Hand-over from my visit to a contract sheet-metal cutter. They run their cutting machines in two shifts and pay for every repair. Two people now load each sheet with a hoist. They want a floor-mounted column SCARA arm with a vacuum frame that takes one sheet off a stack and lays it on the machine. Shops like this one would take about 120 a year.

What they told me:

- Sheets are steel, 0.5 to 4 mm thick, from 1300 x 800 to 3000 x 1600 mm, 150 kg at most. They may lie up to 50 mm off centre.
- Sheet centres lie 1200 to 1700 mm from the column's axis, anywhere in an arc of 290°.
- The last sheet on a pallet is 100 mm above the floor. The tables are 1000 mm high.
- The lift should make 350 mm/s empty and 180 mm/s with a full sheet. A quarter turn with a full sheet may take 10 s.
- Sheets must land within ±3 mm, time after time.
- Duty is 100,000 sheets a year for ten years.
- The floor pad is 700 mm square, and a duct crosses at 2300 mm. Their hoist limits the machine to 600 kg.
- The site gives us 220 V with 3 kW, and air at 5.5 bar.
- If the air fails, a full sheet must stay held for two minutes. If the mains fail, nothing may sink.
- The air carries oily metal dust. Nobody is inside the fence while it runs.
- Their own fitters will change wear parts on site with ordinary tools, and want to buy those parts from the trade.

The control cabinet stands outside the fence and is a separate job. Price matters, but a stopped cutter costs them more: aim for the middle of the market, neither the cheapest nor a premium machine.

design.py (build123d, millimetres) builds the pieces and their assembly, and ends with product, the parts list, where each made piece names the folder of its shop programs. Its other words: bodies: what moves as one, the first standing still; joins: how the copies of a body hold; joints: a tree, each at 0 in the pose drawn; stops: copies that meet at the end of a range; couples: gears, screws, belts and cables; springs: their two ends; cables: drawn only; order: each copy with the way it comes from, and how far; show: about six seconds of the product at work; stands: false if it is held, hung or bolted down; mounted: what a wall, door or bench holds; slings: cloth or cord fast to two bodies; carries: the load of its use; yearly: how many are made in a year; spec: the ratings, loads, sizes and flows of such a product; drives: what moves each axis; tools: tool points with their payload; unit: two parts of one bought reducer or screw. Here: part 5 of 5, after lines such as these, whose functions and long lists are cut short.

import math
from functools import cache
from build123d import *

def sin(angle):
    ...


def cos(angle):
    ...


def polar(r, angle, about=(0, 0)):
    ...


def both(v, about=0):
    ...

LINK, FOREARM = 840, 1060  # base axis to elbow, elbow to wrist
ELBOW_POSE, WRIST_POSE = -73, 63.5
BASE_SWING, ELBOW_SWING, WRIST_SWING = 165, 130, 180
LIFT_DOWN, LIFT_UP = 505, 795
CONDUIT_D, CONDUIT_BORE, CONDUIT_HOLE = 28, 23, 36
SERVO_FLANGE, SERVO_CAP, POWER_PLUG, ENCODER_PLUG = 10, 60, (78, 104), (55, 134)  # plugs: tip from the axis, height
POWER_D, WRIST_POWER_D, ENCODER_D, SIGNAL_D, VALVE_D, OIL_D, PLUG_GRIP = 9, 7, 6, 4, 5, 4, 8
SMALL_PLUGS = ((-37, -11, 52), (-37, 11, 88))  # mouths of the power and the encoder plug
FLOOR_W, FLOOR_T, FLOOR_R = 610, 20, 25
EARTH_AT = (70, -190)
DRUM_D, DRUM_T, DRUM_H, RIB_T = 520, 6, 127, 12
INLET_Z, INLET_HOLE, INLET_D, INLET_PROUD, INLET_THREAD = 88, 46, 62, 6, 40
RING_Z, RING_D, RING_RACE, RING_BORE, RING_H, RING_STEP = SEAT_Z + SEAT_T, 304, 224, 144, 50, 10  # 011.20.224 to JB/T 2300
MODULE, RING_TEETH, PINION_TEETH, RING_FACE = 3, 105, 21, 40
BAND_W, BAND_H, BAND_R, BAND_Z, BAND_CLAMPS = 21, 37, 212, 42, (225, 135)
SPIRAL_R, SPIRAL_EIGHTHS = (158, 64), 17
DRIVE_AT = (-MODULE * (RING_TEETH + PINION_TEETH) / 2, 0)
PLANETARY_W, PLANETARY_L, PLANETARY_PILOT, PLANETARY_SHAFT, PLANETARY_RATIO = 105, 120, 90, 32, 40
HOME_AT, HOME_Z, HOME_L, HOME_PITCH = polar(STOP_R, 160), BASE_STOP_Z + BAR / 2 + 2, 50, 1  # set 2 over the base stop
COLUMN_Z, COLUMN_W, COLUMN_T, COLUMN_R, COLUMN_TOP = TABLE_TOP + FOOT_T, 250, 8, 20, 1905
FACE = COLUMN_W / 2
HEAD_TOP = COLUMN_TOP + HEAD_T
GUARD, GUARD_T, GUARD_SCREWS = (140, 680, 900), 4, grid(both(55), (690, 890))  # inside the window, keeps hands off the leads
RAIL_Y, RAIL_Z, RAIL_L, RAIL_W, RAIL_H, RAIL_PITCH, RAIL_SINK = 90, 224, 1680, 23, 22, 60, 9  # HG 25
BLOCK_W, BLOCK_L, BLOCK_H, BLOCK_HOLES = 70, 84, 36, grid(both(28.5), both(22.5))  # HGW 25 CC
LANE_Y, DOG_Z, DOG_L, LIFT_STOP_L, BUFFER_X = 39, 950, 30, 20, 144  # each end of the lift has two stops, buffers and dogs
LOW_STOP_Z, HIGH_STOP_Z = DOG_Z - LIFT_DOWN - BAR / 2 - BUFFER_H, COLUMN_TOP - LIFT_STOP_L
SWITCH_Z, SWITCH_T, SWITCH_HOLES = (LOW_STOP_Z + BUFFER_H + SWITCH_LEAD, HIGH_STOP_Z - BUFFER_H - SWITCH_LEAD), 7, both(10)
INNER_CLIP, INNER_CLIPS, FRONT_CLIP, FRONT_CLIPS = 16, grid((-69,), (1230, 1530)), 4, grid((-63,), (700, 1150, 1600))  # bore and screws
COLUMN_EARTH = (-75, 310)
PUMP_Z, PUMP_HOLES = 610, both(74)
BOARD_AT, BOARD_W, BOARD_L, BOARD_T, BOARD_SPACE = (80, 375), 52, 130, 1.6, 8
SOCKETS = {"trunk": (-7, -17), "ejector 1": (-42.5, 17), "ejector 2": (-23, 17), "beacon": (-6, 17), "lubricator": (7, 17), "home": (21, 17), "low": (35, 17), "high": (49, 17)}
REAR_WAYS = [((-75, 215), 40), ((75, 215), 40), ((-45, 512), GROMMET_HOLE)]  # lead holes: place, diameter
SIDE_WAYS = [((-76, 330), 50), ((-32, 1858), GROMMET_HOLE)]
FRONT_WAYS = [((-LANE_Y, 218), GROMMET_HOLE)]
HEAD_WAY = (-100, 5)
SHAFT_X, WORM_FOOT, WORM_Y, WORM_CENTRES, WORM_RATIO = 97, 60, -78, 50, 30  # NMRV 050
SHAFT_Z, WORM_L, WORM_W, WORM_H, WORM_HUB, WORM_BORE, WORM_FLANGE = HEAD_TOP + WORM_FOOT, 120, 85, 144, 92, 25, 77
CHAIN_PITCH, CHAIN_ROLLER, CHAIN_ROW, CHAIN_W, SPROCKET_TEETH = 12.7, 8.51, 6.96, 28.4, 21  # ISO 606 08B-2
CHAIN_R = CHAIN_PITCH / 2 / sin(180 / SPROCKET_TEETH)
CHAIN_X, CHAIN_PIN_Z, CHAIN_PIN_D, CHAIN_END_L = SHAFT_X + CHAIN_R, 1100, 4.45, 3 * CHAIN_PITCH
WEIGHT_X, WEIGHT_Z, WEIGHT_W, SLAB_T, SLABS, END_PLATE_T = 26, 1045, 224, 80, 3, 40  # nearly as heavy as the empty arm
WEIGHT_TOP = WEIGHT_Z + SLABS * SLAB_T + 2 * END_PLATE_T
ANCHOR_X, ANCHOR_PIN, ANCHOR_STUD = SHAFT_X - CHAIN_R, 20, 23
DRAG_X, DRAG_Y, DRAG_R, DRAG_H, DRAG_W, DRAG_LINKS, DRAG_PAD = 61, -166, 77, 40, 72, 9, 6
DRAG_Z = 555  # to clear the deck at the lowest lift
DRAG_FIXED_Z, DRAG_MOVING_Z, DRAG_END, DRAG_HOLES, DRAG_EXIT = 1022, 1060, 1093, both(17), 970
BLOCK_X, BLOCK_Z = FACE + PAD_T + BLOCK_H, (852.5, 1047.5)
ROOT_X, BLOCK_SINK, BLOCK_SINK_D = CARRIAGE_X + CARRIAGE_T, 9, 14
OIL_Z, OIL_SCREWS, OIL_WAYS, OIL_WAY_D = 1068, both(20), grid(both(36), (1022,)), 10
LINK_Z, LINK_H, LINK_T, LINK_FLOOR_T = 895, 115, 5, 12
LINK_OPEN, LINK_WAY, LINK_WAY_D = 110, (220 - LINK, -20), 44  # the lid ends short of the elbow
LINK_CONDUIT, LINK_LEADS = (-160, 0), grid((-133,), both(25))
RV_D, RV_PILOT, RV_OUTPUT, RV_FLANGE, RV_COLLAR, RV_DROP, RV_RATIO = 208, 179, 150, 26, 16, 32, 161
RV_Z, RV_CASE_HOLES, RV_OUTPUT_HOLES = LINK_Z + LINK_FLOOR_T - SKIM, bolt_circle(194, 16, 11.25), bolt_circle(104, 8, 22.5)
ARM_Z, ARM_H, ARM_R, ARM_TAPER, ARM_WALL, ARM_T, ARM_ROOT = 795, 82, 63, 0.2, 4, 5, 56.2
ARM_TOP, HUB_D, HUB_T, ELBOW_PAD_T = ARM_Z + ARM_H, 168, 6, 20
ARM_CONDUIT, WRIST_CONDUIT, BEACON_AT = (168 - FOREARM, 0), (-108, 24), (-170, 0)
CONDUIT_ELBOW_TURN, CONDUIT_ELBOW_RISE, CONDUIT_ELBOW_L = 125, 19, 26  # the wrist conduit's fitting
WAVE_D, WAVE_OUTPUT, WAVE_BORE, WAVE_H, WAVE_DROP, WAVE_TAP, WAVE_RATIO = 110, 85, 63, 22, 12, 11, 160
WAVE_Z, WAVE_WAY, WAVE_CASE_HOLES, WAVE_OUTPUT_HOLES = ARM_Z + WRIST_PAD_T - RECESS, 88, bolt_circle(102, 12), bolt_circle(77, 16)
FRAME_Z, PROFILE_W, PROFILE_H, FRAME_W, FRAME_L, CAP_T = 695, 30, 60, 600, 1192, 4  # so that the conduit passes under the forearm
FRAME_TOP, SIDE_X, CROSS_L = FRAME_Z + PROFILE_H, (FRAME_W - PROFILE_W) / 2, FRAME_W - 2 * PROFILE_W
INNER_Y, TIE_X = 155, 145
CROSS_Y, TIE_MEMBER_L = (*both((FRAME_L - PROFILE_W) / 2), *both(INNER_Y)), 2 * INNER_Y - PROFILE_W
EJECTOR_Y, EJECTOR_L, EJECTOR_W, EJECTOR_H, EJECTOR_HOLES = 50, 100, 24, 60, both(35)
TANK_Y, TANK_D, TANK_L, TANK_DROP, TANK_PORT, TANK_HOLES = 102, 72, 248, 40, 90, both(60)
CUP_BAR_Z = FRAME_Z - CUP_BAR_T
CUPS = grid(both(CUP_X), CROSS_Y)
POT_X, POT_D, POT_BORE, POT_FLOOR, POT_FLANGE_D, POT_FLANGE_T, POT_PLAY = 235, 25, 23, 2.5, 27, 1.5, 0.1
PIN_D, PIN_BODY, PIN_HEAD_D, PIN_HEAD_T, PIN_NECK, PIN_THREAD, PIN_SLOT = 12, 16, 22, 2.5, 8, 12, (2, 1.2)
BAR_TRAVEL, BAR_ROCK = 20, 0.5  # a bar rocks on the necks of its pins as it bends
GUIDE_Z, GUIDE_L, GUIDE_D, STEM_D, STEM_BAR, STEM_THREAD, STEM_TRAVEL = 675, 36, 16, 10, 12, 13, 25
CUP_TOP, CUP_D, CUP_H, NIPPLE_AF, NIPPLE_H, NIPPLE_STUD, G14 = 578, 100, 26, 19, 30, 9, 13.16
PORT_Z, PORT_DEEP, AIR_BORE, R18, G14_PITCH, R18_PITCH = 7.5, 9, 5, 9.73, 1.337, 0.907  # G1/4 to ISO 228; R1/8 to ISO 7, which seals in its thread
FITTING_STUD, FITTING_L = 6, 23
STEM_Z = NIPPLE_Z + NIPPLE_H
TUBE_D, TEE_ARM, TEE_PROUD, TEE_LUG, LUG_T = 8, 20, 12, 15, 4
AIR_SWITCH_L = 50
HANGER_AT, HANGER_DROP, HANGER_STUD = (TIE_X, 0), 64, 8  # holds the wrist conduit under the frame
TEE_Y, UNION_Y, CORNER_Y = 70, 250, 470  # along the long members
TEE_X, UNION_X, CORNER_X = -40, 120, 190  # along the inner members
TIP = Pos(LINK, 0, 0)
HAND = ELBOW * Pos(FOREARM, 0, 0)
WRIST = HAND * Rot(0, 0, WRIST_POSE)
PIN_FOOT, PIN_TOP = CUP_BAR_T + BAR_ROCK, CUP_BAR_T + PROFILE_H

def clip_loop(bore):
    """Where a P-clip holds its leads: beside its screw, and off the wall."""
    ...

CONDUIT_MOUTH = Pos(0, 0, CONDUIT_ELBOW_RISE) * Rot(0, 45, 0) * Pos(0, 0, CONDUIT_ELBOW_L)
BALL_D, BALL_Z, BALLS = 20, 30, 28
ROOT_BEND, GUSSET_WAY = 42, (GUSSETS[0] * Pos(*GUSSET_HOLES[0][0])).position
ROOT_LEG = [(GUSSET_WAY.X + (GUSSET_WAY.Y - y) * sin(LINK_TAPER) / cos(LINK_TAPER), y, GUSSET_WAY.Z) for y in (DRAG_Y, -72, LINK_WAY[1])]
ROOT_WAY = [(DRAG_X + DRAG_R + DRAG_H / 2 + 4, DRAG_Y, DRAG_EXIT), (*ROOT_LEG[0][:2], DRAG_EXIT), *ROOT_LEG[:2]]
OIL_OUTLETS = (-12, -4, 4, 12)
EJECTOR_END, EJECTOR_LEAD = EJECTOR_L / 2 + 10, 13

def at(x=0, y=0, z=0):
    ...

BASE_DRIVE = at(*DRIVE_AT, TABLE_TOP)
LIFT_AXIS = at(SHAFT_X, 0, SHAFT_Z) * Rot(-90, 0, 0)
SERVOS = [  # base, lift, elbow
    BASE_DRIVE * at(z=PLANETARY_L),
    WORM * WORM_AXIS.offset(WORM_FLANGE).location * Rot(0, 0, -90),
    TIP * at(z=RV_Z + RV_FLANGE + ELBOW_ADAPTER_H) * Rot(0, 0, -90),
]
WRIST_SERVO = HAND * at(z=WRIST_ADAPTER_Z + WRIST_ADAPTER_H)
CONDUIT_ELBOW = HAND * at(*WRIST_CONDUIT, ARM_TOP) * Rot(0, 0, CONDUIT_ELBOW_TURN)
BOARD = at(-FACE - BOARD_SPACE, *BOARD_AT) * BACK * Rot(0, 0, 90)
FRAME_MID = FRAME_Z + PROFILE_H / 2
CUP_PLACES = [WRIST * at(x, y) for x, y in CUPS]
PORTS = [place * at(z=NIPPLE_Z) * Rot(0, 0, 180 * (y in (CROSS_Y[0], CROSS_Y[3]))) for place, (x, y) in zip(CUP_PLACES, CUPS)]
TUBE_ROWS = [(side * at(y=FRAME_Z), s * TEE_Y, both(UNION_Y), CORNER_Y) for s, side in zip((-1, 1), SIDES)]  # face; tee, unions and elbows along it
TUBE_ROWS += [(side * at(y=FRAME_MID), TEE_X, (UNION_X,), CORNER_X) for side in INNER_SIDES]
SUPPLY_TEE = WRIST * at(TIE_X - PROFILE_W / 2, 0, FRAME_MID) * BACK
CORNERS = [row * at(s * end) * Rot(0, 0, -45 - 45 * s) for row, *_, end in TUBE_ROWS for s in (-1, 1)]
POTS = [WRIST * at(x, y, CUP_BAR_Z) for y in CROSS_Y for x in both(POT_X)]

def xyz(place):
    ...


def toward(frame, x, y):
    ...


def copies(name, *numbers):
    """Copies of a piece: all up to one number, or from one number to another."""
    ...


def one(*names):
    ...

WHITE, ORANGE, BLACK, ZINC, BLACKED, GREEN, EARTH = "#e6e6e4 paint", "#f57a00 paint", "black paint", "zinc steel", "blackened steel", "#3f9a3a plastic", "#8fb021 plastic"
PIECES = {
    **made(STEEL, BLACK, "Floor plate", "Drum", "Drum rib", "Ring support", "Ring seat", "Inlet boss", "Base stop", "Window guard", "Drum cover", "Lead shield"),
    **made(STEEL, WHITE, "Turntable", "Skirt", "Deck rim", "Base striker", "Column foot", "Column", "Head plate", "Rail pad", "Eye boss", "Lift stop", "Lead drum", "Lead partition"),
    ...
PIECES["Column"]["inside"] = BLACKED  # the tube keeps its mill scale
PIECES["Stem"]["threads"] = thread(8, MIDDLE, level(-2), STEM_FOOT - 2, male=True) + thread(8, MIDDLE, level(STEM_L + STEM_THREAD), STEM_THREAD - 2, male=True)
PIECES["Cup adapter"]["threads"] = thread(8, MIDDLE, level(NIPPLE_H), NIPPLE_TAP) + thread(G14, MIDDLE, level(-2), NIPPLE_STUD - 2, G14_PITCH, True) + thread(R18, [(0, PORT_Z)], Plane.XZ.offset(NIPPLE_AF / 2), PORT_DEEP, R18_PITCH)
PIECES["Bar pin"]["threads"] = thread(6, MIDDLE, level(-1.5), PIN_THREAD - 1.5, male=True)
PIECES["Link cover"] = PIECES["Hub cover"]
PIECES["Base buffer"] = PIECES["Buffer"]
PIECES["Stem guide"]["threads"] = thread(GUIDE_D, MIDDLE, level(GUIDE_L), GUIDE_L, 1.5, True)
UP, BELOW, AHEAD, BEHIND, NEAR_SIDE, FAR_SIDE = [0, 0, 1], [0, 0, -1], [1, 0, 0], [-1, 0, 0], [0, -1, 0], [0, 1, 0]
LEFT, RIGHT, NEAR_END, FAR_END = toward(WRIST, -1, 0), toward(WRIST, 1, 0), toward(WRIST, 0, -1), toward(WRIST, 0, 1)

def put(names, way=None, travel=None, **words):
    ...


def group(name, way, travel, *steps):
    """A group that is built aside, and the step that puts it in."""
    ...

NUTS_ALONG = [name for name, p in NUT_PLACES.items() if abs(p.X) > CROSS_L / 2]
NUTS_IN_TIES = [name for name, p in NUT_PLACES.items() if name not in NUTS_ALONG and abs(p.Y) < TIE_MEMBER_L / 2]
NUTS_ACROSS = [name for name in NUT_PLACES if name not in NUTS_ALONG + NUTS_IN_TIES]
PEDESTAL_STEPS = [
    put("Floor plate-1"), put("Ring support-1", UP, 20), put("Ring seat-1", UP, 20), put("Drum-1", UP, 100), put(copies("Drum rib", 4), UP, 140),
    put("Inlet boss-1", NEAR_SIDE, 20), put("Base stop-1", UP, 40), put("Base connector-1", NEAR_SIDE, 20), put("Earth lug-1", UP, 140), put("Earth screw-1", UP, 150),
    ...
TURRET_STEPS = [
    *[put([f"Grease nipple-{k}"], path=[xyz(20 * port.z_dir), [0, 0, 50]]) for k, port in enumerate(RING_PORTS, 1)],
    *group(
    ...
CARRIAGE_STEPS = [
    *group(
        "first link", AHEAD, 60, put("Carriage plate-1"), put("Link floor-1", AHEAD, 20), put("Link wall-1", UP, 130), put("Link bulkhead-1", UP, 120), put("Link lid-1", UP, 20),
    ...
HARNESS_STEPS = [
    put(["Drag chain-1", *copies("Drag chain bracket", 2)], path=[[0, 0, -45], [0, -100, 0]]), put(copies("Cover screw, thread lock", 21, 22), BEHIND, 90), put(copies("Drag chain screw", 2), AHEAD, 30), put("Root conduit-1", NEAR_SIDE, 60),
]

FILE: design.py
FOREARM_STEPS = [
    *group(
        "forearm", BELOW, 40, put("Forearm hub-1"), put("Elbow pad-1", UP, 30), put("Hub floor-1", BELOW, 20), put("Forearm wall-1", UP, 100), put("Forearm floor-1", BELOW, 20),
        put("Wrist pad-1", BELOW, 20), put("Forearm lid-1", UP, 20), put("Elbow stop-1", UP, 20), put("Elbow pad O-ring-1", UP, 20), put("Drain plug-1", BELOW, 90),
    ),
    put(copies("Elbow output screw", 8), BELOW, 120), put("Hub cover-1", BELOW, 20), put(copies("Short screw, thread lock", 13, 16), BELOW, 20), put("Conduit grommet-2, Lid grommet-3, Conduit elbow-1", UP, 20),
    put(one("Wrist reducer case", "Wrist reducer O-ring", "Wrist reducer output", "Wrist output O-ring"), UP, 110),
    *group(
        "wrist motor", UP, 90, put("Wrist motor adapter-1"), put(one("Wrist servo stator", "Wrist servo rotor", "Wrist servo brake", "Wrist servo encoder"), UP, 40), put(copies("Wrist servo screw", 4), UP, 135),
        put("Wave generator-1", BELOW, 40), put(one("Wave generator screw, thread lock"), BELOW, 30),
    ),
    put(copies("Wrist case screw", 12), UP, 170),
    put(one("Beacon base", "Beacon lamp", "Beacon lens"), UP, 20), put(copies("Small screw", 5, 7), UP, 140),
]

FRAME_STEPS = [
    put("Wrist hub-1", BELOW, 20), put(copies("Wrist hub screw", 16), BELOW, 40),
    *group(
        "suction frame", BELOW, 40, put("Inner member-2"), put(copies("Tie member", 2), NEAR_END, 20), put(NUTS_IN_TIES, NEAR_END, 160), put("Inner member-1", NEAR_END, 20),
        put("Long member-1", LEFT, 20), put(copies("End member", 2), RIGHT, 20), put(NUTS_ACROSS, RIGHT, CROSS_L),
        put(copies("Frame screw", 4), NEAR_END, 50), put(copies("Frame screw", 5, 8), FAR_END, 50), put("Long member-2", RIGHT, 20), put(NUTS_ALONG, NEAR_END, 1200),
        put(copies("Frame screw", 9, 16), LEFT, 50), put(copies("Frame screw", 17, 24), RIGHT, 50), put(copies("End cap", 2), NEAR_END, 20), put(copies("End cap", 3, 4), FAR_END, 20),
        put("Adapter plate-1", UP, 20), put(copies("Adapter plate screw", 8), UP, 30),
        put("Pressure switch-1", BELOW, 80), put("Bracket screw-21", path=[toward(WRIST, -60, 0), [0, 0, -80]]),
        put(copies("Ejector", 2), BELOW, 70), put(copies("Ejector screw", 4), UP, 30), put(copies("Vacuum reservoir", 2), BELOW, 70), put(copies("Reservoir screw", 4), UP, 30),
        put(copies("Cup bar", 4), BELOW, 20), put(copies("Spring pot", 8), UP, 70), put(copies("Bar spring", 8), UP, 70),
        put(copies("Bar pin", 8), UP, 90), put(copies("Bar washer", 8), BELOW, 20), put(copies("Bar nut", 8), BELOW, 20),
        put(["Tube tee-1", *copies("Tube union", 2), *copies("Tube elbow", 2)], LEFT, 70), put(copies("Bracket screw", 3, 7), LEFT, 70),
        put(["Tube tee-2", *copies("Tube union", 3, 4), *copies("Tube elbow", 3, 4)], RIGHT, 70), put(copies("Bracket screw", 8, 12), RIGHT, 70),
        put(copies("Tube tee", 3, 4) + copies("Tube union", 5, 6) + copies("Tube elbow", 5, 8), UP, 80), put(copies("Bracket screw", 13, 16), NEAR_END, 30), put(copies("Bracket screw", 17, 20), FAR_END, 30),
        put(copies("Stem guide", 8), UP, 40), put(copies("Guide nut", 8), BELOW, 30), put(copies("Guide nut", 9, 16), UP, 30),
        put(copies("Stem spring", 8), BELOW, 20), put(copies("Stem", 8), BELOW, 130), put(copies("Stem washer", 8), UP, 30), put(copies("Stem nut", 8), UP, 30),
        put(copies("Cup adapter", 8), BELOW, 30), put(copies("Cup seal", 8), BELOW, 20), put("Conduit hanger-1", BELOW, 20),
        put([f"Push-in fitting-{k}" for k in (2, 3, 6, 7)], NEAR_END, 20), put([f"Push-in fitting-{k}" for k in (1, 4, 5, 8)], FAR_END, 20),
        *[put([f"Suction cup plate-{k}", f"Suction cup-{k}"], BELOW, 20) for k in range(1, 9)],
    ),
    put(copies("Wrist output washer", 8), BELOW, 110), put(copies("Wrist output screw", 8), BELOW, 110),
]


def within(steps):
    return [name for step in steps for name in (within(step["steps"]) if "group" in step else step["put"]) if name[0] != "@"]


# ---- Bodies: the small moving ones first, then what remains of each link's steps
CUP_BODIES = {f"cup {k}": [f"{name}-{k}" for name in ("Stem", "Stem washer", "Stem nut", "Cup adapter", "Push-in fitting", "Cup seal", "Suction cup plate", "Suction cup")] for k in range(1, 9)}
BAR_OF = {k: f"bar {CROSS_Y.index(y) + 1}" for k, (x, y) in enumerate(CUPS, 1)}
CROSS_MEMBERS = copies("End member", 2) + copies("Inner member", 2)
BAR_BODIES = {
    f"bar {n}": [f"Cup bar-{n}", *[c for name in ("Bar pin", "Bar washer", "Bar nut") for c in copies(name, 2 * n - 1, 2 * n)], *[c for k in (n, n + 4) for c in (f"Stem guide-{k}", f"Stem spring-{k}", f"Guide nut-{k}", f"Guide nut-{k + 8}")]]
    for n in range(1, 5)
}
INNER_BODIES = {
    "base pinion": one("Planetary gearbox output", "Pinion", "End washer", "Shaft screw, thread lock"),
    "base rotor": one("Servo rotor", "Planetary gearbox input"),
    "lift shaft": [*one("Lift shaft", "Wheel key", "Sprocket key", "Worm wheel", "Sprocket", "Sprocket set screw, thread lock", "Pillow block insert", "Insert set screw, thread lock"), "End washer-2", "Shaft screw, thread lock-2"],
    "lift rotor": ["Servo rotor-2", "Worm-1"],
    "counterweight": [name for name in within(TURRET_STEPS) if name.startswith(("Weight", "Tie", "Chain", "Anchor", "Lift chain", "Pin clip"))],
    "elbow rotor": ["Servo rotor-3", *one("Elbow input gear", "Input gear screw, thread lock")],
    "wrist rotor": one("Wrist servo rotor", "Wave generator", "Wave generator screw, thread lock"),
    **BAR_BODIES,
    **CUP_BODIES,
}
OUTPUTS = {"turret": ["Slewing ring inner-1"], "carriage": [*copies("Guide block", 4), "Drag chain bracket-2"], "forearm": ["Elbow reducer output-1"], "frame": one("Wrist reducer output", "Wrist output O-ring")}
TAKEN = {name for names in (*INNER_BODIES.values(), *OUTPUTS.values()) for name in names}
LINKS = {
    "base": within(PEDESTAL_STEPS),
    "turret": within(TURRET_STEPS + HARNESS_STEPS[:2]),
    "carriage": within(CARRIAGE_STEPS + HARNESS_STEPS[2:]),
    "forearm": within(FOREARM_STEPS),
    "frame": within(FRAME_STEPS),
}
BODIES = {body: OUTPUTS.get(body, []) + [name for name in names if name not in TAKEN] for body, names in LINKS.items()} | INNER_BODIES
WELDS = {  # each piece, and those that are welded to it
    "Floor plate-1": one("Drum", "Ring support") + copies("Drum rib", 4),
    "Drum-1": one("Inlet boss", "Base stop") + copies("Drum rib", 4),
    "Ring support-1": one("Ring seat"),
    "Turntable-1": one("Skirt", "Deck rim", "Base striker", "Lead drum"),
    "Column-1": one("Column foot", "Head plate", "Lead partition") + copies("Rail pad", 4) + copies("Eye boss", 2) + copies("Lift stop", 4),
    "Drive cover-1": copies("Lid lug", 4),
    "Trough-1": one("Trough hood"),
    "Carriage plate-1": one("Link wall", "Link floor", "Link lid", "Drag chain ear") + copies("Gusset", 2) + copies("Chain cheek", 2) + copies("Carriage dog", 4),
    "Link wall-1": one("Link floor", "Link lid"),
    "Link floor-1": one("Link bulkhead") + copies("Gusset", 2) + copies("Link stop", 2),
    "Link lid-1": one("Link bulkhead"),
    "Forearm hub-1": one("Elbow pad", "Hub floor", "Forearm wall", "Forearm floor", "Forearm lid"),
    "Forearm wall-1": one("Forearm floor", "Forearm lid", "Wrist pad"),
    "Forearm floor-1": one("Wrist pad"),
    "Forearm lid-1": one("Elbow stop"),
}
PRESSED = [(dowel, "Turntable-1") for dowel in copies("Dowel", 2)] + [(f"Weight bush-{k}", f"Weight end plate-{(k + 1) // 2}") for k in range(1, 5)]
PRESSED += [(f"End cap-{k}", f"Long member-{m}") for k, m in zip(range(1, 5), (1, 2, 2, 1))]
PRESSED += [("Root conduit-1", "Gusset grommet-1")]  # the rubber catches in the conduit's corrugation

GLUED = [(f"Spring pot-{k + 1}", CROSS_MEMBERS[k // 2]) for k in range(len(POTS))]  # with retaining compound

# ---- Cables, tubes and the lift chain


def way(body, radius, *points, frame=Location()):
    """Corners of a cable's way, each with the body that holds it and the radius of its bend."""
    return [(body, (frame * at(*p)).position, radius) for p in points]


def beside(corners, *offset):
    """The corners of a lead that keeps its place in a bundle."""
    offset, places = Vector(*offset), [p for _, p, _ in corners]
    legs = [(b - a).normalized() for a, b in zip(places, places[1:])]
    offset, moved = offset - legs[0] * offset.dot(legs[0]), []
    for (body, p, radius), before, after in zip(corners, legs[:1] + legs, legs + legs[-1:]):
        mitre, inward = (before + after).normalized(), (after - before * after.dot(before))
        moved += [(body, p + offset - before * (offset.dot(mitre) / before.dot(mitre)), radius - (offset.dot(inward.normalized()) if inward.length > 1e-6 else 0))]
        offset -= mitre * (2 * offset.dot(mitre))
    return moved


def cable(d, corners, finish="black rubber"):
    """Straights and arcs through the corners."""
    places = [p for _, p, _ in corners]
    legs = [(b - a).normalized() for a, b in zip(places, places[1:])]
    points = [(corners[0][0], places[0], legs[0])]
    for (body, p, radius), before, after in zip(corners[1:-1], legs, legs[1:]):
        half = before.get_angle(after) / 2
        reach = radius * sin(half) / cos(half)
        middle = [(body, p + (after - before).normalized() * (radius / cos(half) - radius), (before + after).normalized())] if half > 25 else []
        points += [(body, p - before * reach, before), *middle, (body, p + after * reach, after)] if half > 4 else [(body, p, (before + after).normalized())]
    points += [(corners[-1][0], places[-1], legs[-1])]
    points = [a for a, b in zip(points, points[1:]) if (b[1] - a[1]).dot(a[2]) > 1] + points[-1:]
    return {"d": d, "finish": finish, "through": [[body, xyz(p), [round(v, 4) + 0.0 for v in heading]] for body, p, heading in points]}


def turret(radius, *points):
    return way("turret", radius, *points)


def on_frame(radius, *points):
    return way("frame", radius, *points, frame=WRIST)


def plug(body, servo, plug):
    return way(body, 0, (0, PLUG_GRIP - plug[0], plug[1]), frame=servo)


def board_socket(name, run=44):
    """From a socket of the junction board straight out, away from the column."""
    x, y, z = (BOARD * at(*SOCKETS[name], BOARD_T + 7)).position
    return turret(16 if run < 50 else 28, (x, y, z), (x - run, y, z))


INLET_Y, LANE_X, FLOOR_RUN, HOLE_Z = INLET_PROUD - DRUM_D / 2 + 1, -100, 204, REAR_WAYS[0][0][1]
ARM_HOLE, LIFT_HOLE, PUMP_HOLE, SWITCH_HOLE = SIDE_WAYS[0][0], SIDE_WAYS[1][0], REAR_WAYS[2][0], FRONT_WAYS[0][0]
LIFT_PLUGS = [SERVOS[1].position.X - z for _, z in (POWER_PLUG, ENCODER_PLUG)]
LINK_RUN, FOREARM_RUN = LINK_Z + 58, ARM_Z + 34
CLIP_X, CLIP_Y, SWITCH_LEAD_Y = COLUMN_T - FACE + clip_loop(INNER_CLIP)[1], INNER_CLIPS[0][0] + clip_loop(INNER_CLIP)[0], FRONT_CLIPS[0][0] - clip_loop(FRONT_CLIP)[0]
ARM_WAY = turret(40, (LANE_X, 0, ARM_HOLE[1]), (LANE_X, -64, ARM_HOLE[1]), (ARM_HOLE[0], -104, ARM_HOLE[1])) + turret(38, (ARM_HOLE[0], -170, ARM_HOLE[1]), (DRAG_X - 2 * DRAG_R, DRAG_Y, 1110), (DRAG_X - DRAG_R, DRAG_Y, 1110))
ARM_WAY += turret(72, (DRAG_X - DRAG_R, DRAG_Y, DRAG_Z - DRAG_R + 4), (DRAG_X + DRAG_R - 4, DRAG_Y, DRAG_Z - DRAG_R + 4))
ROOT_RUN = way("carriage", 34, (DRAG_X + DRAG_R - 4, DRAG_Y, DRAG_EXIT)) + way("carriage", ROOT_BEND, *ROOT_WAY[1:3]) + way("carriage", 38, ROOT_LEG[2], (LINK + LINK_WAY[0], LINK_WAY[1], LINK_RUN))
OVER_ELBOW = TIP * at(*LINK_CONDUIT) * Rot(0, 0, -37)
ELBOW_LOOP = way("carriage", 34, (0, 0, LINK_Z + LINK_H + 2), frame=OVER_ELBOW) + way("carriage", 170, (85, 0, 1162), frame=OVER_ELBOW)
ELBOW_LOOP += way("forearm", 122, (325, 0, 1162), (325, 0, 1005), frame=OVER_ELBOW) + way("forearm", 86, (*ARM_CONDUIT, ARM_TOP + 34), (*ARM_CONDUIT, ARM_TOP + 2), frame=HAND)
FOREARM_WAY = way("carriage", 34, (LINK - 300, 0, LINK_RUN), (LINK + LINK_CONDUIT[0], 0, LINK_RUN)) + ELBOW_LOOP[:-1] + way("forearm", 34, (*ARM_CONDUIT, FOREARM_RUN), (-280, 0, FOREARM_RUN), frame=HAND)
# The wrist's conduit is one free loop of 1.1 m, from a fitting in the forearm's lid to a hanger under the frame. Between them it belongs to neither:
# drawn out it rests on the frame, and past +120 the forearm's flank gathers it. It can't be nipped, for the gap under the forearm is 30 or more everywhere.
RISER_X, LYING_Z, HANGER_Z = FRAME_W / 2 + 39, FRAME_TOP + CONDUIT_D / 2 + 5, FRAME_Z - HANGER_DROP
WRIST_LOOP = way("forearm", 86, (0, 0, -10), (0, 0, 34), frame=CONDUIT_ELBOW * CONDUIT_MOUTH) + way("forearm", 86, (72, 300, 942), frame=WRIST)
WRIST_LOOP += on_frame(86, (120, 380, LYING_Z), (210, 235, LYING_Z), (272, 130, 836), (RISER_X, 0, 808), (RISER_X, 0, HANGER_Z), (HANGER_AT[0] - 10, 0, HANGER_Z))
WRIST_WAY = way("forearm", 30, (WRIST_CONDUIT[0] - 70, WRIST_CONDUIT[1], FOREARM_RUN), (*WRIST_CONDUIT, FOREARM_RUN), (*WRIST_CONDUIT, ARM_TOP + CONDUIT_ELBOW_RISE), frame=HAND) + WRIST_LOOP[1:]
MAIN_X, MAIN_Y, SUPPLY_X, TANK_Z = FRAME_W / 2 + TEE_PROUD, INNER_Y + PROFILE_W / 2 + TEE_PROUD, TIE_X - PROFILE_W / 2 - TEE_PROUD, FRAME_TOP - TANK_PORT
TUBE_END = 6  # a tube ends this far from its fitting's middle
CROSSING_Z = CUP_BAR_Z - BAR_TRAVEL - 14  # tubes pass under a sunken bar


def trunk(up, out):
    """A lead in its place in the band: from the connector under the shield, through two clamps, 2.2 turns inward, and up the drum through the turntable.
    The spiral's 1.5 m can close on the drum or open to the hoop by 215 degrees, so the base's swing never draws it tight."""
    z, (outer, inner) = BAND_Z + up, SPIRAL_R
    corners = way("base", 28, (-up, INLET_Y, INLET_Z + out), (-up, INLET_Y + 19 + out / 2, INLET_Z + out), (-up - 21, -BAND_R - out, z))
    corners += way("base", BAND_R / 4, *[(*polar((BAND_R + out) / cos(22.5), 247.5 - 45 * k), z) for k in range(4)])
    for k in range(SPIRAL_EIGHTHS + 1):
        r = outer + out + (inner - outer) * k / SPIRAL_EIGHTHS
        corners += way("base" if k < SPIRAL_EIGHTHS / 2 else "turret", 0.9 * r, (*polar(r / cos(22.5), 45 - 45 * k), z))
    return corners + turret(28, (62 + out, -44 - out, z), (4 - out, -40 - out - up / 3, z + 20), (-out, -up, 100 + up / 3), (-out, -up, FLOOR_RUN - out))


def to_link(x, z):
    """Through the trough, the drag chain and the gusset into the first link."""
    return beside(ARM_WAY + ROOT_RUN + way("carriage", 30, (LINK - 420, 0, LINK_RUN)), x, 0, z)


def to_forearm(y, z):
    return beside(FOREARM_WAY, 0, y, z)


def to_frame(y, z):
    return beside(WRIST_WAY, *toward(HAND, 0, y)[:2], z)


def rise(y):
    """Under the partition and up behind it, to the level of the hole into the trough."""
    return turret(28, (LANE_X, y, FLOOR_RUN), (LANE_X, y, ARM_HOLE[1]))


def from_board(name, y, z):
    """From a socket back through the hole under the board."""
    return board_socket(name) + turret(16, (-175, y, z), (LANE_X + 3, y, z))


def clipped(y, beside_y):
    """Up the column's back wall behind the partition, and through the clips beside the hatch."""
    return turret(28, (CLIP_X, y, FLOOR_RUN), (CLIP_X, y, GUARD[2]), (CLIP_X, CLIP_Y + beside_y, INNER_CLIPS[0][1] - 50))


def wrist_plug(k):
    x, y, z = SMALL_PLUGS[k]
    return way("forearm", 22, (-90, y, 16), (x, y, 16), (x, y, z + PLUG_GRIP), frame=WRIST_SERVO)


def valve_lead(y):
    return on_frame(16, (95, y / 6, HANGER_Z + 3), (60, y, HANGER_Z + 3), (EJECTOR_LEAD, y, HANGER_Z + 3), (EJECTOR_LEAD, y, FRAME_TOP - EJECTOR_H))


def tube(*points, frame=WRIST):
    return cable(TUBE_D, way("frame", 25, *points, frame=frame))


def main_tubes(row, tee, unions, end):
    """From fitting to fitting along a member; on a long member they rise over the cup bars."""
    stations, tubes = sorted((tee, *unions, *both(end))), []
    for a, b in zip(stations, stations[1:]):
        bars = [u for u in both(INNER_Y) if a < u < b and end == CORNER_Y]
        over = [p for u in bars for p in ((a + 26, 0), (u - 24, 7), (u + 24, 7), (b - 26, 0))]
        tubes += [tube(*[(u, v, TEE_PROUD) for u, v in ((a + TUBE_END, 0), *over, (b - TUBE_END, 0))], frame=row)]
    return tubes


def drop(k):
    """From the elbow nearest to a cup down to it"""
    x, y, z = min(((WRIST.inverse() * elbow * at(z=TEE_PROUD)).position for elbow in CORNERS), key=lambda p: math.dist((p.X, p.Y), CUPS[k]))
    port = way(f"cup {k + 1}", 25, (0, -80, PORT_Z), (0, 12 - NIPPLE_AF / 2 - FITTING_L, PORT_Z), frame=PORTS[k])
    return cable(TUBE_D, on_frame(25, (x, y, z - TUBE_END), (x, y, FRAME_Z - 50)) + port, "clear")


def oil_line(u, y, z):
    """From the distributor through the carriage plate to a block."""
    side = math.copysign(1, y)
    hole = (side * OIL_WAYS[1][0], OIL_WAYS[1][1] + math.copysign(2, z - OIL_WAYS[1][1]))
    x, (low, top) = BLOCK_X - 20, both(BLOCK_L / 2, z)
    nipple = [(x, side * (RAIL_Y - 24), low + 8)] if z > DOG_Z else [(x, side * 58, 985), (x, side * (RAIL_Y - 19), DOG_Z - 10), (x, side * (RAIL_Y - 19), top)]
    return cable(OIL_D, way("carriage", 13, (ROOT_X + 22, u, OIL_Z), (ROOT_X + 38, u, OIL_Z), (ROOT_X + 38, *hole), (x, *hole), *nipple), "clear")


def chain_row(y, wrap):
    """One of the lift chain's three rows of plates; the rollers between them lie in the sprocket's teeth"""
    top, feet = SHAFT_Z, [CHAIN_PIN_Z + CHAIN_END_L, WEIGHT_TOP + ANCHOR_PIN + CHAIN_END_L]
    over = [[wrap if a == 90 else "turret", xyz((SHAFT_X + CHAIN_R * cos(a), y, top + CHAIN_R * sin(a))), xyz((-sin(a), 0, cos(a)))] for a in range(0, 181, 45)]
    return {"d": 6.5, "finish": BLACKED, "through": [["carriage", xyz((CHAIN_X, y, feet[0])), UP], *over, ["counterweight", xyz((ANCHOR_X, y, feet[1])), BELOW]]}


# Supply: the cabinet, which is left out, takes 220 V through an isolator and a 16 A breaker, and air at 5.5 bar; all leads end at the base connector.
#   310 V link: one servo drive an axis, which trips on overload and following error.
#               Base, lift and elbow, 5.5 A rated and 16.5 A peak: cable 9, 4 x 1 mm2 and a brake pair.
#               Wrist, 2.8 A rated and 8.4 A peak: cable 7, 4 x 0.5 mm2 and a brake pair.
#   5 V, 0.15 A from each drive: its absolute encoder, by a screened cable 6.
#   24 V, 2.2 A from the brake relay: four holding brakes, released by current, by the pairs in the motor cables.
#   24 V, 2 A from the controller's I/O: trunk cable 9, 16 x 0.34 mm2, to the junction board, which is fused and feeds the home switch,
#               two limit switches, the lubricator with its level switch, the beacon, the pressure switch, and each ejector's two valves and vacuum switch.
#   The stop buttons and the gate switch, at the cabinet and the fence, stop in category 1: the drives brake on their ramps, then torque
#               is taken off and all four brakes drop. Without mains the brakes alone stop the axes. Vacuum stays on.
#   Earth: from the connector to a screw of its own in the floor plate and in the column, and a core in each motor cable.
#   The leads are laid with their plugs on: the conduits and the drag chain open, and the grommets are slit.
# Air: one tube 8 feeds both ejectors at their +x ports, 210 l/min with 1.1 bar lost on the way. Each draws a reservoir and four cups to 0.8 bar
#   under the room, 550 N a cup: one the corner cups, the other the inner ones, so either set alone is centred under the wrist.
#   No valve lies between a cup and its vacuum switch: one cup that draws air denies the grip signal, and the robot doesn't lift.
#   The vacuum valves are open without current. One circuit alone holds 2200 N against the sheet's 1600. If the air falls, the pressure switch has the
#   robot set the sheet down, and the check valves keep 1.05 l a circuit: 350 N a cup after five minutes, at the 0.06 l/min that the frame is tested to.
CABLES = [
    cable(36, way("base", 110, (0, -DRUM_D / 2 - INLET_PROUD - 12, INLET_Z), (-62, -352, 52), (-180, -362, 18), (-335, -350, 18))),
    cable(CONDUIT_D, ELBOW_LOOP),
    cable(CONDUIT_D, WRIST_LOOP),
    cable(SIGNAL_D, way("base", 13, (0, INLET_Y, INLET_Z - 15), (0, -240, INLET_Z - 15), (EARTH_AT[0], -236, FLOOR_T + 4), (EARTH_AT[0], EARTH_AT[1] - 20, FLOOR_T + 4)), EARTH),
    cable(SIGNAL_D, trunk(15, 2) + turret(14, (-90, -72, HOLE_Z + 6), (-146, -72, HOLE_Z + 6), (-FACE - 4, COLUMN_EARTH[0], 276), (-FACE - 4, COLUMN_EARTH[0], COLUMN_EARTH[1] - 20)), EARTH),
    cable(POWER_D, trunk(13.5, -5.5) + turret(28, (-90, -72, HOLE_Z - 4), (DRIVE_AT[0], -96, HOLE_Z), (DRIVE_AT[0], -112, 399)) + plug("turret", SERVOS[0], POWER_PLUG)),
    cable(ENCODER_D, trunk(11.4, 7) + turret(20, (-90, -64, HOLE_Z - 6), (-170, -80, HOLE_Z), (-170, -92, 400), (DRIVE_AT[0], -92, 429)) + plug("turret", SERVOS[0], ENCODER_PLUG)),
    cable(POWER_D, trunk(-4.5, -5.5) + clipped(38, -3.2) + turret(28, (CLIP_X, CLIP_Y - 3.2, INNER_CLIPS[1][1] + 50), (LANE_X, -97, LIFT_HOLE[1]), (LIFT_HOLE[0], -97, LIFT_HOLE[1]), (LIFT_HOLE[0], -156, LIFT_HOLE[1]), (26, -156, 1935), (4, -100, 1964), (-36, WORM_Y - 8, HEAD_TOP + 5), (LIFT_PLUGS[0], WORM_Y, HEAD_TOP + 5)) + plug("turret", SERVOS[1], POWER_PLUG)),
    cable(ENCODER_D, trunk(-15, 2.2) + clipped(47, 4.6) + turret(20, (CLIP_X, CLIP_Y + 4.6, INNER_CLIPS[1][1] + 50), (*HEAD_WAY, COLUMN_TOP - 70), (*HEAD_WAY, HEAD_TOP + 34), (-112, -36, HEAD_TOP + 34), (LIFT_PLUGS[1] - 14, WORM_Y, HEAD_TOP), (LIFT_PLUGS[1], WORM_Y, 1968)) + plug("turret", SERVOS[1], ENCODER_PLUG), GREEN),
    cable(POWER_D, trunk(-13.5, -5.5) + turret(28, (-90, 68, HOLE_Z - 6), (-196, 72, HOLE_Z)) + board_socket("trunk", 54)[::-1]),
    cable(POWER_D, trunk(4.5, -5.5) + rise(-22) + to_link(1, 6)[1:] + way("carriage", 28, (*LINK_LEADS[0], LINK_RUN), (*LINK_LEADS[0], 1030), (-118, 0, 1076), frame=TIP) + plug("carriage", SERVOS[2], POWER_PLUG)),
    cable(ENCODER_D, trunk(1.2, 7) + rise(2) + to_link(7.5, 2)[1:] + way("carriage", 20, (*LINK_LEADS[1], LINK_RUN), (*LINK_LEADS[1], 1040), (-100, 0, 1106), frame=TIP) + plug("carriage", SERVOS[2], ENCODER_PLUG), GREEN),
    cable(WRIST_POWER_D, trunk(6, 2.8) + rise(-9) + to_link(-4, 0)[1:] + to_forearm(-4, 3) + wrist_plug(0)),
    cable(ENCODER_D, trunk(-11.5, 7) + rise(26) + to_link(6.5, -4)[1:] + to_forearm(4, 4) + wrist_plug(1), GREEN),
    cable(TUBE_D, trunk(-5, 3.5) + rise(14) + to_link(0.5, -6.5)[1:] + to_forearm(0.5, -4.5) + to_frame(0, -3) + on_frame(25, (85, 0, HANGER_Z), (SUPPLY_X, 0, FRAME_Z - 8), (SUPPLY_X, 0, FRAME_MID - TUBE_END))),
    cable(VALVE_D, from_board("ejector 1", 82, HOLE_Z + 8) + turret(16, (LANE_X + 3, 60, ARM_HOLE[1] - 5)) + to_link(-6, -5.5) + to_forearm(-5.5, -2.5) + to_frame(-3, 3) + valve_lead(-EJECTOR_Y)),
    cable(VALVE_D, from_board("ejector 2", 87, HOLE_Z + 4) + turret(16, (LANE_X + 3, 66, ARM_HOLE[1] + 6)) + to_link(-6, 6) + to_forearm(6, -1.5) + to_frame(3, 3) + valve_lead(EJECTOR_Y)),
    cable(SIGNAL_D, way("frame", 13, (0, 0, AIR_SWITCH_L), (0, 0, AIR_SWITCH_L + 16), frame=SUPPLY_TEE) + on_frame(13, (50, -20, TANK_Z), (EJECTOR_LEAD + 6, -EJECTOR_Y, TANK_Z), (EJECTOR_LEAD + 6, -EJECTOR_Y, FRAME_TOP - EJECTOR_H))),  # to the first ejector's plug
    cable(SIGNAL_D, from_board("beacon", 77, HOLE_Z + 11) + turret(16, (LANE_X + 3, 54, ARM_HOLE[1])) + to_link(2.5, -1) + to_forearm(0, 6.5) + way("forearm", 16, (*BEACON_AT, FOREARM_RUN + 6), (*BEACON_AT, ARM_TOP + 8), frame=HAND)),
    cable(SIGNAL_D, from_board("lubricator", 72, HOLE_Z + 13) + turret(13, (LANE_X + 3, 72, 350), (LANE_X + 3, PUMP_HOLE[0] + 2.5, PUMP_HOLE[1]), (-FACE - 16, PUMP_HOLE[0] + 2.5, PUMP_HOLE[1]), (-FACE - 16, PUMP_HOLE[0] + 2.5, PUMP_Z - 6))),
    cable(SIGNAL_D, board_socket("home") + turret(16, (*HOME_AT, 330), (*HOME_AT, HOME_Z + HOME_L))),
    cable(SIGNAL_D, from_board("low", 80, HOLE_Z - 12) + turret(13, (70, 40, 198), (96, -2.5 - LANE_Y, SWITCH_HOLE[1]), (FACE + 16, -2.5 - LANE_Y, SWITCH_HOLE[1]), (FACE + 16, -2.5 - LANE_Y, 260), (FACE + 3.5, SWITCH_LEAD_Y - 7, 310), (FACE + 3.5, SWITCH_LEAD_Y - 7, LOW_STOP_Z + 4), (FACE + 3.5, -LANE_Y, SWITCH_Z[0] - 24), (FACE + 3.5, -LANE_Y, SWITCH_Z[0] - 16))),
    cable(SIGNAL_D, from_board("high", 85, HOLE_Z - 9) + turret(13, (74, 46, 198), (98, 2.5 - LANE_Y, SWITCH_HOLE[1]), (FACE + 16, 2.5 - LANE_Y, SWITCH_HOLE[1]), (FACE + 16, 2.5 - LANE_Y, 260), (FACE + 3.5, SWITCH_LEAD_Y - 2, 310), (FACE + 3.5, SWITCH_LEAD_Y - 2, SWITCH_Z[0]), (FACE + 3.5, SWITCH_LEAD_Y, FRONT_CLIPS[0][1] - 50), (FACE + 3.5, SWITCH_LEAD_Y, SWITCH_Z[1] - 80), (FACE + 3.5, -LANE_Y, SWITCH_Z[1] - 40), (FACE + 3.5, -LANE_Y, SWITCH_Z[1] - 16))),
    cable(OIL_D, turret(13, (-FACE - 16, PUMP_HOLE[0] - 2.5, PUMP_Z - 6), (-FACE - 16, PUMP_HOLE[0] - 2.5, PUMP_HOLE[1]), (LANE_X, PUMP_HOLE[0] - 2.5, PUMP_HOLE[1]), (LANE_X, PUMP_HOLE[0] + 10, ARM_HOLE[1] + 14))
          + beside(ARM_WAY + way("carriage", 14, (DRAG_X + DRAG_R - 4, DRAG_Y, DRAG_END + 20)), 0, 0, 14)[1:] + way("carriage", 14, (ROOT_X + 8, -120, DRAG_END + 20), (ROOT_X + 8, 0, DRAG_END + 20), (ROOT_X + 8, 0, OIL_Z + 14)), "clear"),
    *[oil_line(u, y, z) for u, (y, z) in zip(OIL_OUTLETS, ((-RAIL_Y, BLOCK_Z[1]), (-RAIL_Y, BLOCK_Z[0]), (RAIL_Y, BLOCK_Z[0]), (RAIL_Y, BLOCK_Z[1])))],
    *[tube((SUPPLY_X, s * TUBE_END, FRAME_MID), (SUPPLY_X, s * EJECTOR_Y, FRAME_MID), (EJECTOR_END - PLUG_GRIP, s * EJECTOR_Y, FRAME_MID)) for s in (-1, 1)],
    *[tube((PLUG_GRIP - EJECTOR_END, s * EJECTOR_Y, FRAME_MID), (-95, s * EJECTOR_Y, FRAME_MID), (-95, s * 38, TANK_Z), (0, s * 38, TANK_Z), (0, s * (TANK_Y - TUBE_END), TANK_Z)) for s in (-1, 1)],
    # the far reservoir serves the corner cups, by the long members
    *[tube((s * TUBE_END, TANK_Y, TANK_Z), (s * 70, TANK_Y, TANK_Z), (s * MAIN_X, TEE_Y, FRAME_Z - 52), (s * MAIN_X, TEE_Y, FRAME_Z - TUBE_END)) for s in (-1, 1)],
    # and the near one the inner cups, by the inner members
    tube((-TUBE_END, -TANK_Y, TANK_Z), (TEE_X - 50, -TANK_Y, TANK_Z), (TEE_X - 50, -MAIN_Y, CROSSING_Z), (TEE_X, -MAIN_Y, CROSSING_Z), (TEE_X, -MAIN_Y, FRAME_MID - TUBE_END)),
    tube((TUBE_END, -TANK_Y, TANK_Z), (50, -TANK_Y, TANK_Z), (50, -50, CROSSING_Z), (-TEE_X, MAIN_Y, CROSSING_Z), (-TEE_X, MAIN_Y, FRAME_MID - TUBE_END)),
    *[t for row in TUBE_ROWS for t in main_tubes(*row)],
    *[drop(k) for k in range(len(CUPS))],
    *[chain_row(y, "turret") for y in both(2 * CHAIN_ROW)],
    chain_row(0, "lift shaft"),
]


def hinge(name, on, place, axis, moves=None, swing=None, pose=0):
    return {"name": name, "type": "hinge", "on": on, "moves": moves or name, "at": xyz(place), "axis": axis, **({"range": [-swing - pose, swing - pose]} if swing else {})}


def slide(name, on, place, low, high, moves=None):
    return {"name": name, "type": "slide", "on": on, "moves": moves or name, "at": xyz(place), "axis": UP, "range": [low, high]}


SHEET_KG = 150
product = {
    "name": "Column SCARA robot arm, vacuum sheet loader, 150 kg",
    "yearly": 120,
    "pieces": PIECES,
    "bodies": BODIES,
    "joins": [[piece, to, "weld"] for to, pieces in WELDS.items() for piece in pieces] + [[*pair, "press"] for pair in PRESSED] + [[*pair, "glue"] for pair in GLUED],

    "joints": [
        hinge("base", "base", at(z=RING_Z + BALL_Z), UP, "turret", BASE_SWING),
        slide("lift", "turret", at(BLOCK_X, 0, sum(BLOCK_Z) / 2), -LIFT_DOWN, LIFT_UP, "carriage"),
        hinge("elbow", "carriage", TIP * at(z=RV_Z), UP, "forearm", ELBOW_SWING, ELBOW_POSE),
        hinge("wrist", "forearm", HAND * at(z=WAVE_Z), UP, "frame", WRIST_SWING, WRIST_POSE),
        hinge("base pinion", "turret", BASE_DRIVE, UP),
        hinge("base rotor", "turret", SERVOS[0], UP),
        hinge("lift shaft", "turret", LIFT_AXIS, NEAR_SIDE),
        hinge("lift rotor", "turret", SERVOS[1], BEHIND),
        slide("counterweight", "turret", at(WEIGHT_X, 0, WEIGHT_Z), -LIFT_UP, LIFT_DOWN),
        hinge("elbow rotor", "carriage", SERVOS[2], UP),
        hinge("wrist rotor", "forearm", WRIST_SERVO, UP),
        *[slide(body, "frame", WRIST * at(0, y, FRAME_Z), -BAR_TRAVEL, 0) for body, y in zip(BAR_BODIES, CROSS_Y)],
        *[slide(f"cup {k}", BAR_OF[k], place * at(z=GUIDE_Z), 0, STEM_TRAVEL) for k, place in enumerate(CUP_PLACES, 1)],
    ],
    "couples": [
        {"follows": "base pinion", "drive": "base", "ratio": RING_TEETH / PINION_TEETH, "between": one("Pinion", "Slewing ring outer")},
        {"follows": "base rotor", "drive": "base pinion", "ratio": PLANETARY_RATIO, "between": one("Planetary gearbox input", "Planetary gearbox output"), "unit": True},
        {"follows": "lift shaft", "drive": "lift", "ratio": 360 / (SPROCKET_TEETH * CHAIN_PITCH), "cable": True},  # the roller chain in the sprocket's teeth
        {"follows": "counterweight", "drive": "lift", "ratio": -1, "cable": True},  # the same chain
        {"follows": "lift rotor", "drive": "lift shaft", "ratio": WORM_RATIO, "between": one("Worm", "Worm wheel"), "unit": True},
        {"follows": "elbow rotor", "drive": "elbow", "ratio": RV_RATIO, "between": one("Elbow input gear", "Elbow reducer output"), "unit": True},
        {"follows": "wrist rotor", "drive": "wrist", "ratio": WAVE_RATIO + 1, "between": one("Wave generator", "Wrist reducer output"), "unit": True},
    ],
    "stops": [
        {"joint": "lift", "at": -LIFT_DOWN, "between": ["Carriage dog-3", "Buffer-2"]},
        {"joint": "lift", "at": LIFT_UP, "between": ["Carriage dog-4", "Buffer-4"]},
        *[{"joint": f"bar {n}", "at": 0, "between": [f"Cup bar-{n}", member]} for n, member in enumerate(CROSS_MEMBERS, 1)],
        *[{"joint": f"bar {n}", "at": -BAR_TRAVEL, "between": [f"Bar pin-{2 * n}", f"Spring pot-{2 * n}"]} for n in range(1, 5)],
        *[{"joint": f"cup {k}", "at": end, "between": [f"{name}-{k}", f"Stem guide-{k}"]} for k in range(1, 9) for name, end in (("Stem washer", 0), ("Stem", STEM_TRAVEL))],
    ],
    "springs": [
        *[{"copy": f"Stem spring-{k}", "from": [f"cup {k}", xyz(place * at(z=STEM_Z))], "to": [BAR_OF[k], xyz(place * at(z=GUIDE_Z))]} for k, place in enumerate(CUP_PLACES, 1)],
        *[{"copy": f"Bar spring-{k}", "from": ["frame", xyz(pot * at(z=PIN_FOOT + POT_FLOOR))], "to": [f"bar {(k + 1) // 2}", xyz(pot * at(z=PIN_TOP - PIN_HEAD_T))]} for k, pot in enumerate(POTS, 1)],
    ],
    "slings": [["Drag chain-1", "turret", "carriage"]],  # it rolls in its loop, and is never taut
    # The speeds are those of the empty arm. With a full sheet the controller allows 13 deg/s at the base, 25 at the elbow and 30 at the wrist,
    #   and half the lift's speed at 0.85 m/s2; the base's and the elbow's buffers take 55 and 45 J, which covers either case.
    # Base: a full sheet at full reach asks 200 N m to speed up. The brake alone gives 800 N m, which is 160 N m and 5.4 kN at the gearbox.
    # Lift: a full sheet and what the counterweight leaves of the arm are 1700 N, which asks 72 N m of the worm gearbox, and 85 to speed up. It is rated for 64
    #   at full speed, which is the 1.5 kN below, and for 88 at the half speed of a full sheet. Much of the peak goes into the motor's own rotor.
    #   The brake holds 2800 N, and alone stops a sinking sheet at 3.9 m/s2 at most, 400 N on a cup. Two buffers take 110 J at each end, against 40 at full speed.
    # Elbow: a full sheet 50 off centre tilts the reducer with 2.05 kN m, and with 2.23 while the lift speeds up; it allows 2.7.
    # Wrist: that sheet tilts the reducer's bearing with 80 N m; it allows 258. The brake stops the sheet in 5 degrees.
    "drives": [
        {"joint": "base", "by": one("Servo stator", "Servo rotor"), "rated": 600, "peak": 800, "speed": 45, "brake": True},
        {"joint": "lift", "by": ["Servo stator-2", "Servo rotor-2"], "rated": 1500, "peak": 4000, "speed": 417, "brake": True},
        {"joint": "elbow", "by": ["Servo stator-3", "Servo rotor-3"], "rated": 400, "peak": 1200, "speed": 60, "brake": True},
        {"joint": "wrist", "by": one("Wrist servo stator", "Wrist servo rotor"), "rated": 87, "peak": 229, "speed": 90, "brake": True},
    ],
    "tools": [{"on": "Adapter plate-1", "at": xyz(WRIST * at(z=FRAME_TOP)), "payload_kg": SHEET_KG}],
    "carries": [{"on": copies("Suction cup plate", 8), "newtons": round(9.81 * SHEET_KG)}],
    "cables": CABLES,
    "order": PEDESTAL_STEPS + TURRET_STEPS + CARRIAGE_STEPS + HARNESS_STEPS + FOREARM_STEPS + FRAME_STEPS,
    "show": [
        {"move": {"lift": -120}, "seconds": 0.5},  # down on the stack
        {"light": True, "seconds": 0.3},  # the beacon, while the cups draw their vacuum
        {"move": {"lift": 540}, "seconds": 1.6},
        {"move": {"base": 70, "elbow": 70, "wrist": -50}, "seconds": 1.6},  # over the machine, the sheet a quarter turn round
        {"move": {"lift": 360}, "seconds": 0.6},  # down on its table
        {"move": {"lift": 440}, "seconds": 0.3},
        {"move": {"base": 0, "lift": 0, "elbow": 0, "wrist": 0}, "seconds": 1.6},
    ],
    "stands": False,
    "mounted": ["Floor plate-1"],
    "spec": {
        "grams": 500000, "volts": 220, "watts": 3000,  # the power is an estimate
        "flows": [{"of": "air", "bar": 0.8, "in": xyz(PORTS[0] * at(z=-NIPPLE_STUD - 2)), "out": xyz(PORTS[0] * at(0, 4 - NIPPLE_AF / 2 - FITTING_L, PORT_Z)), "bore": 3}],
    },
}
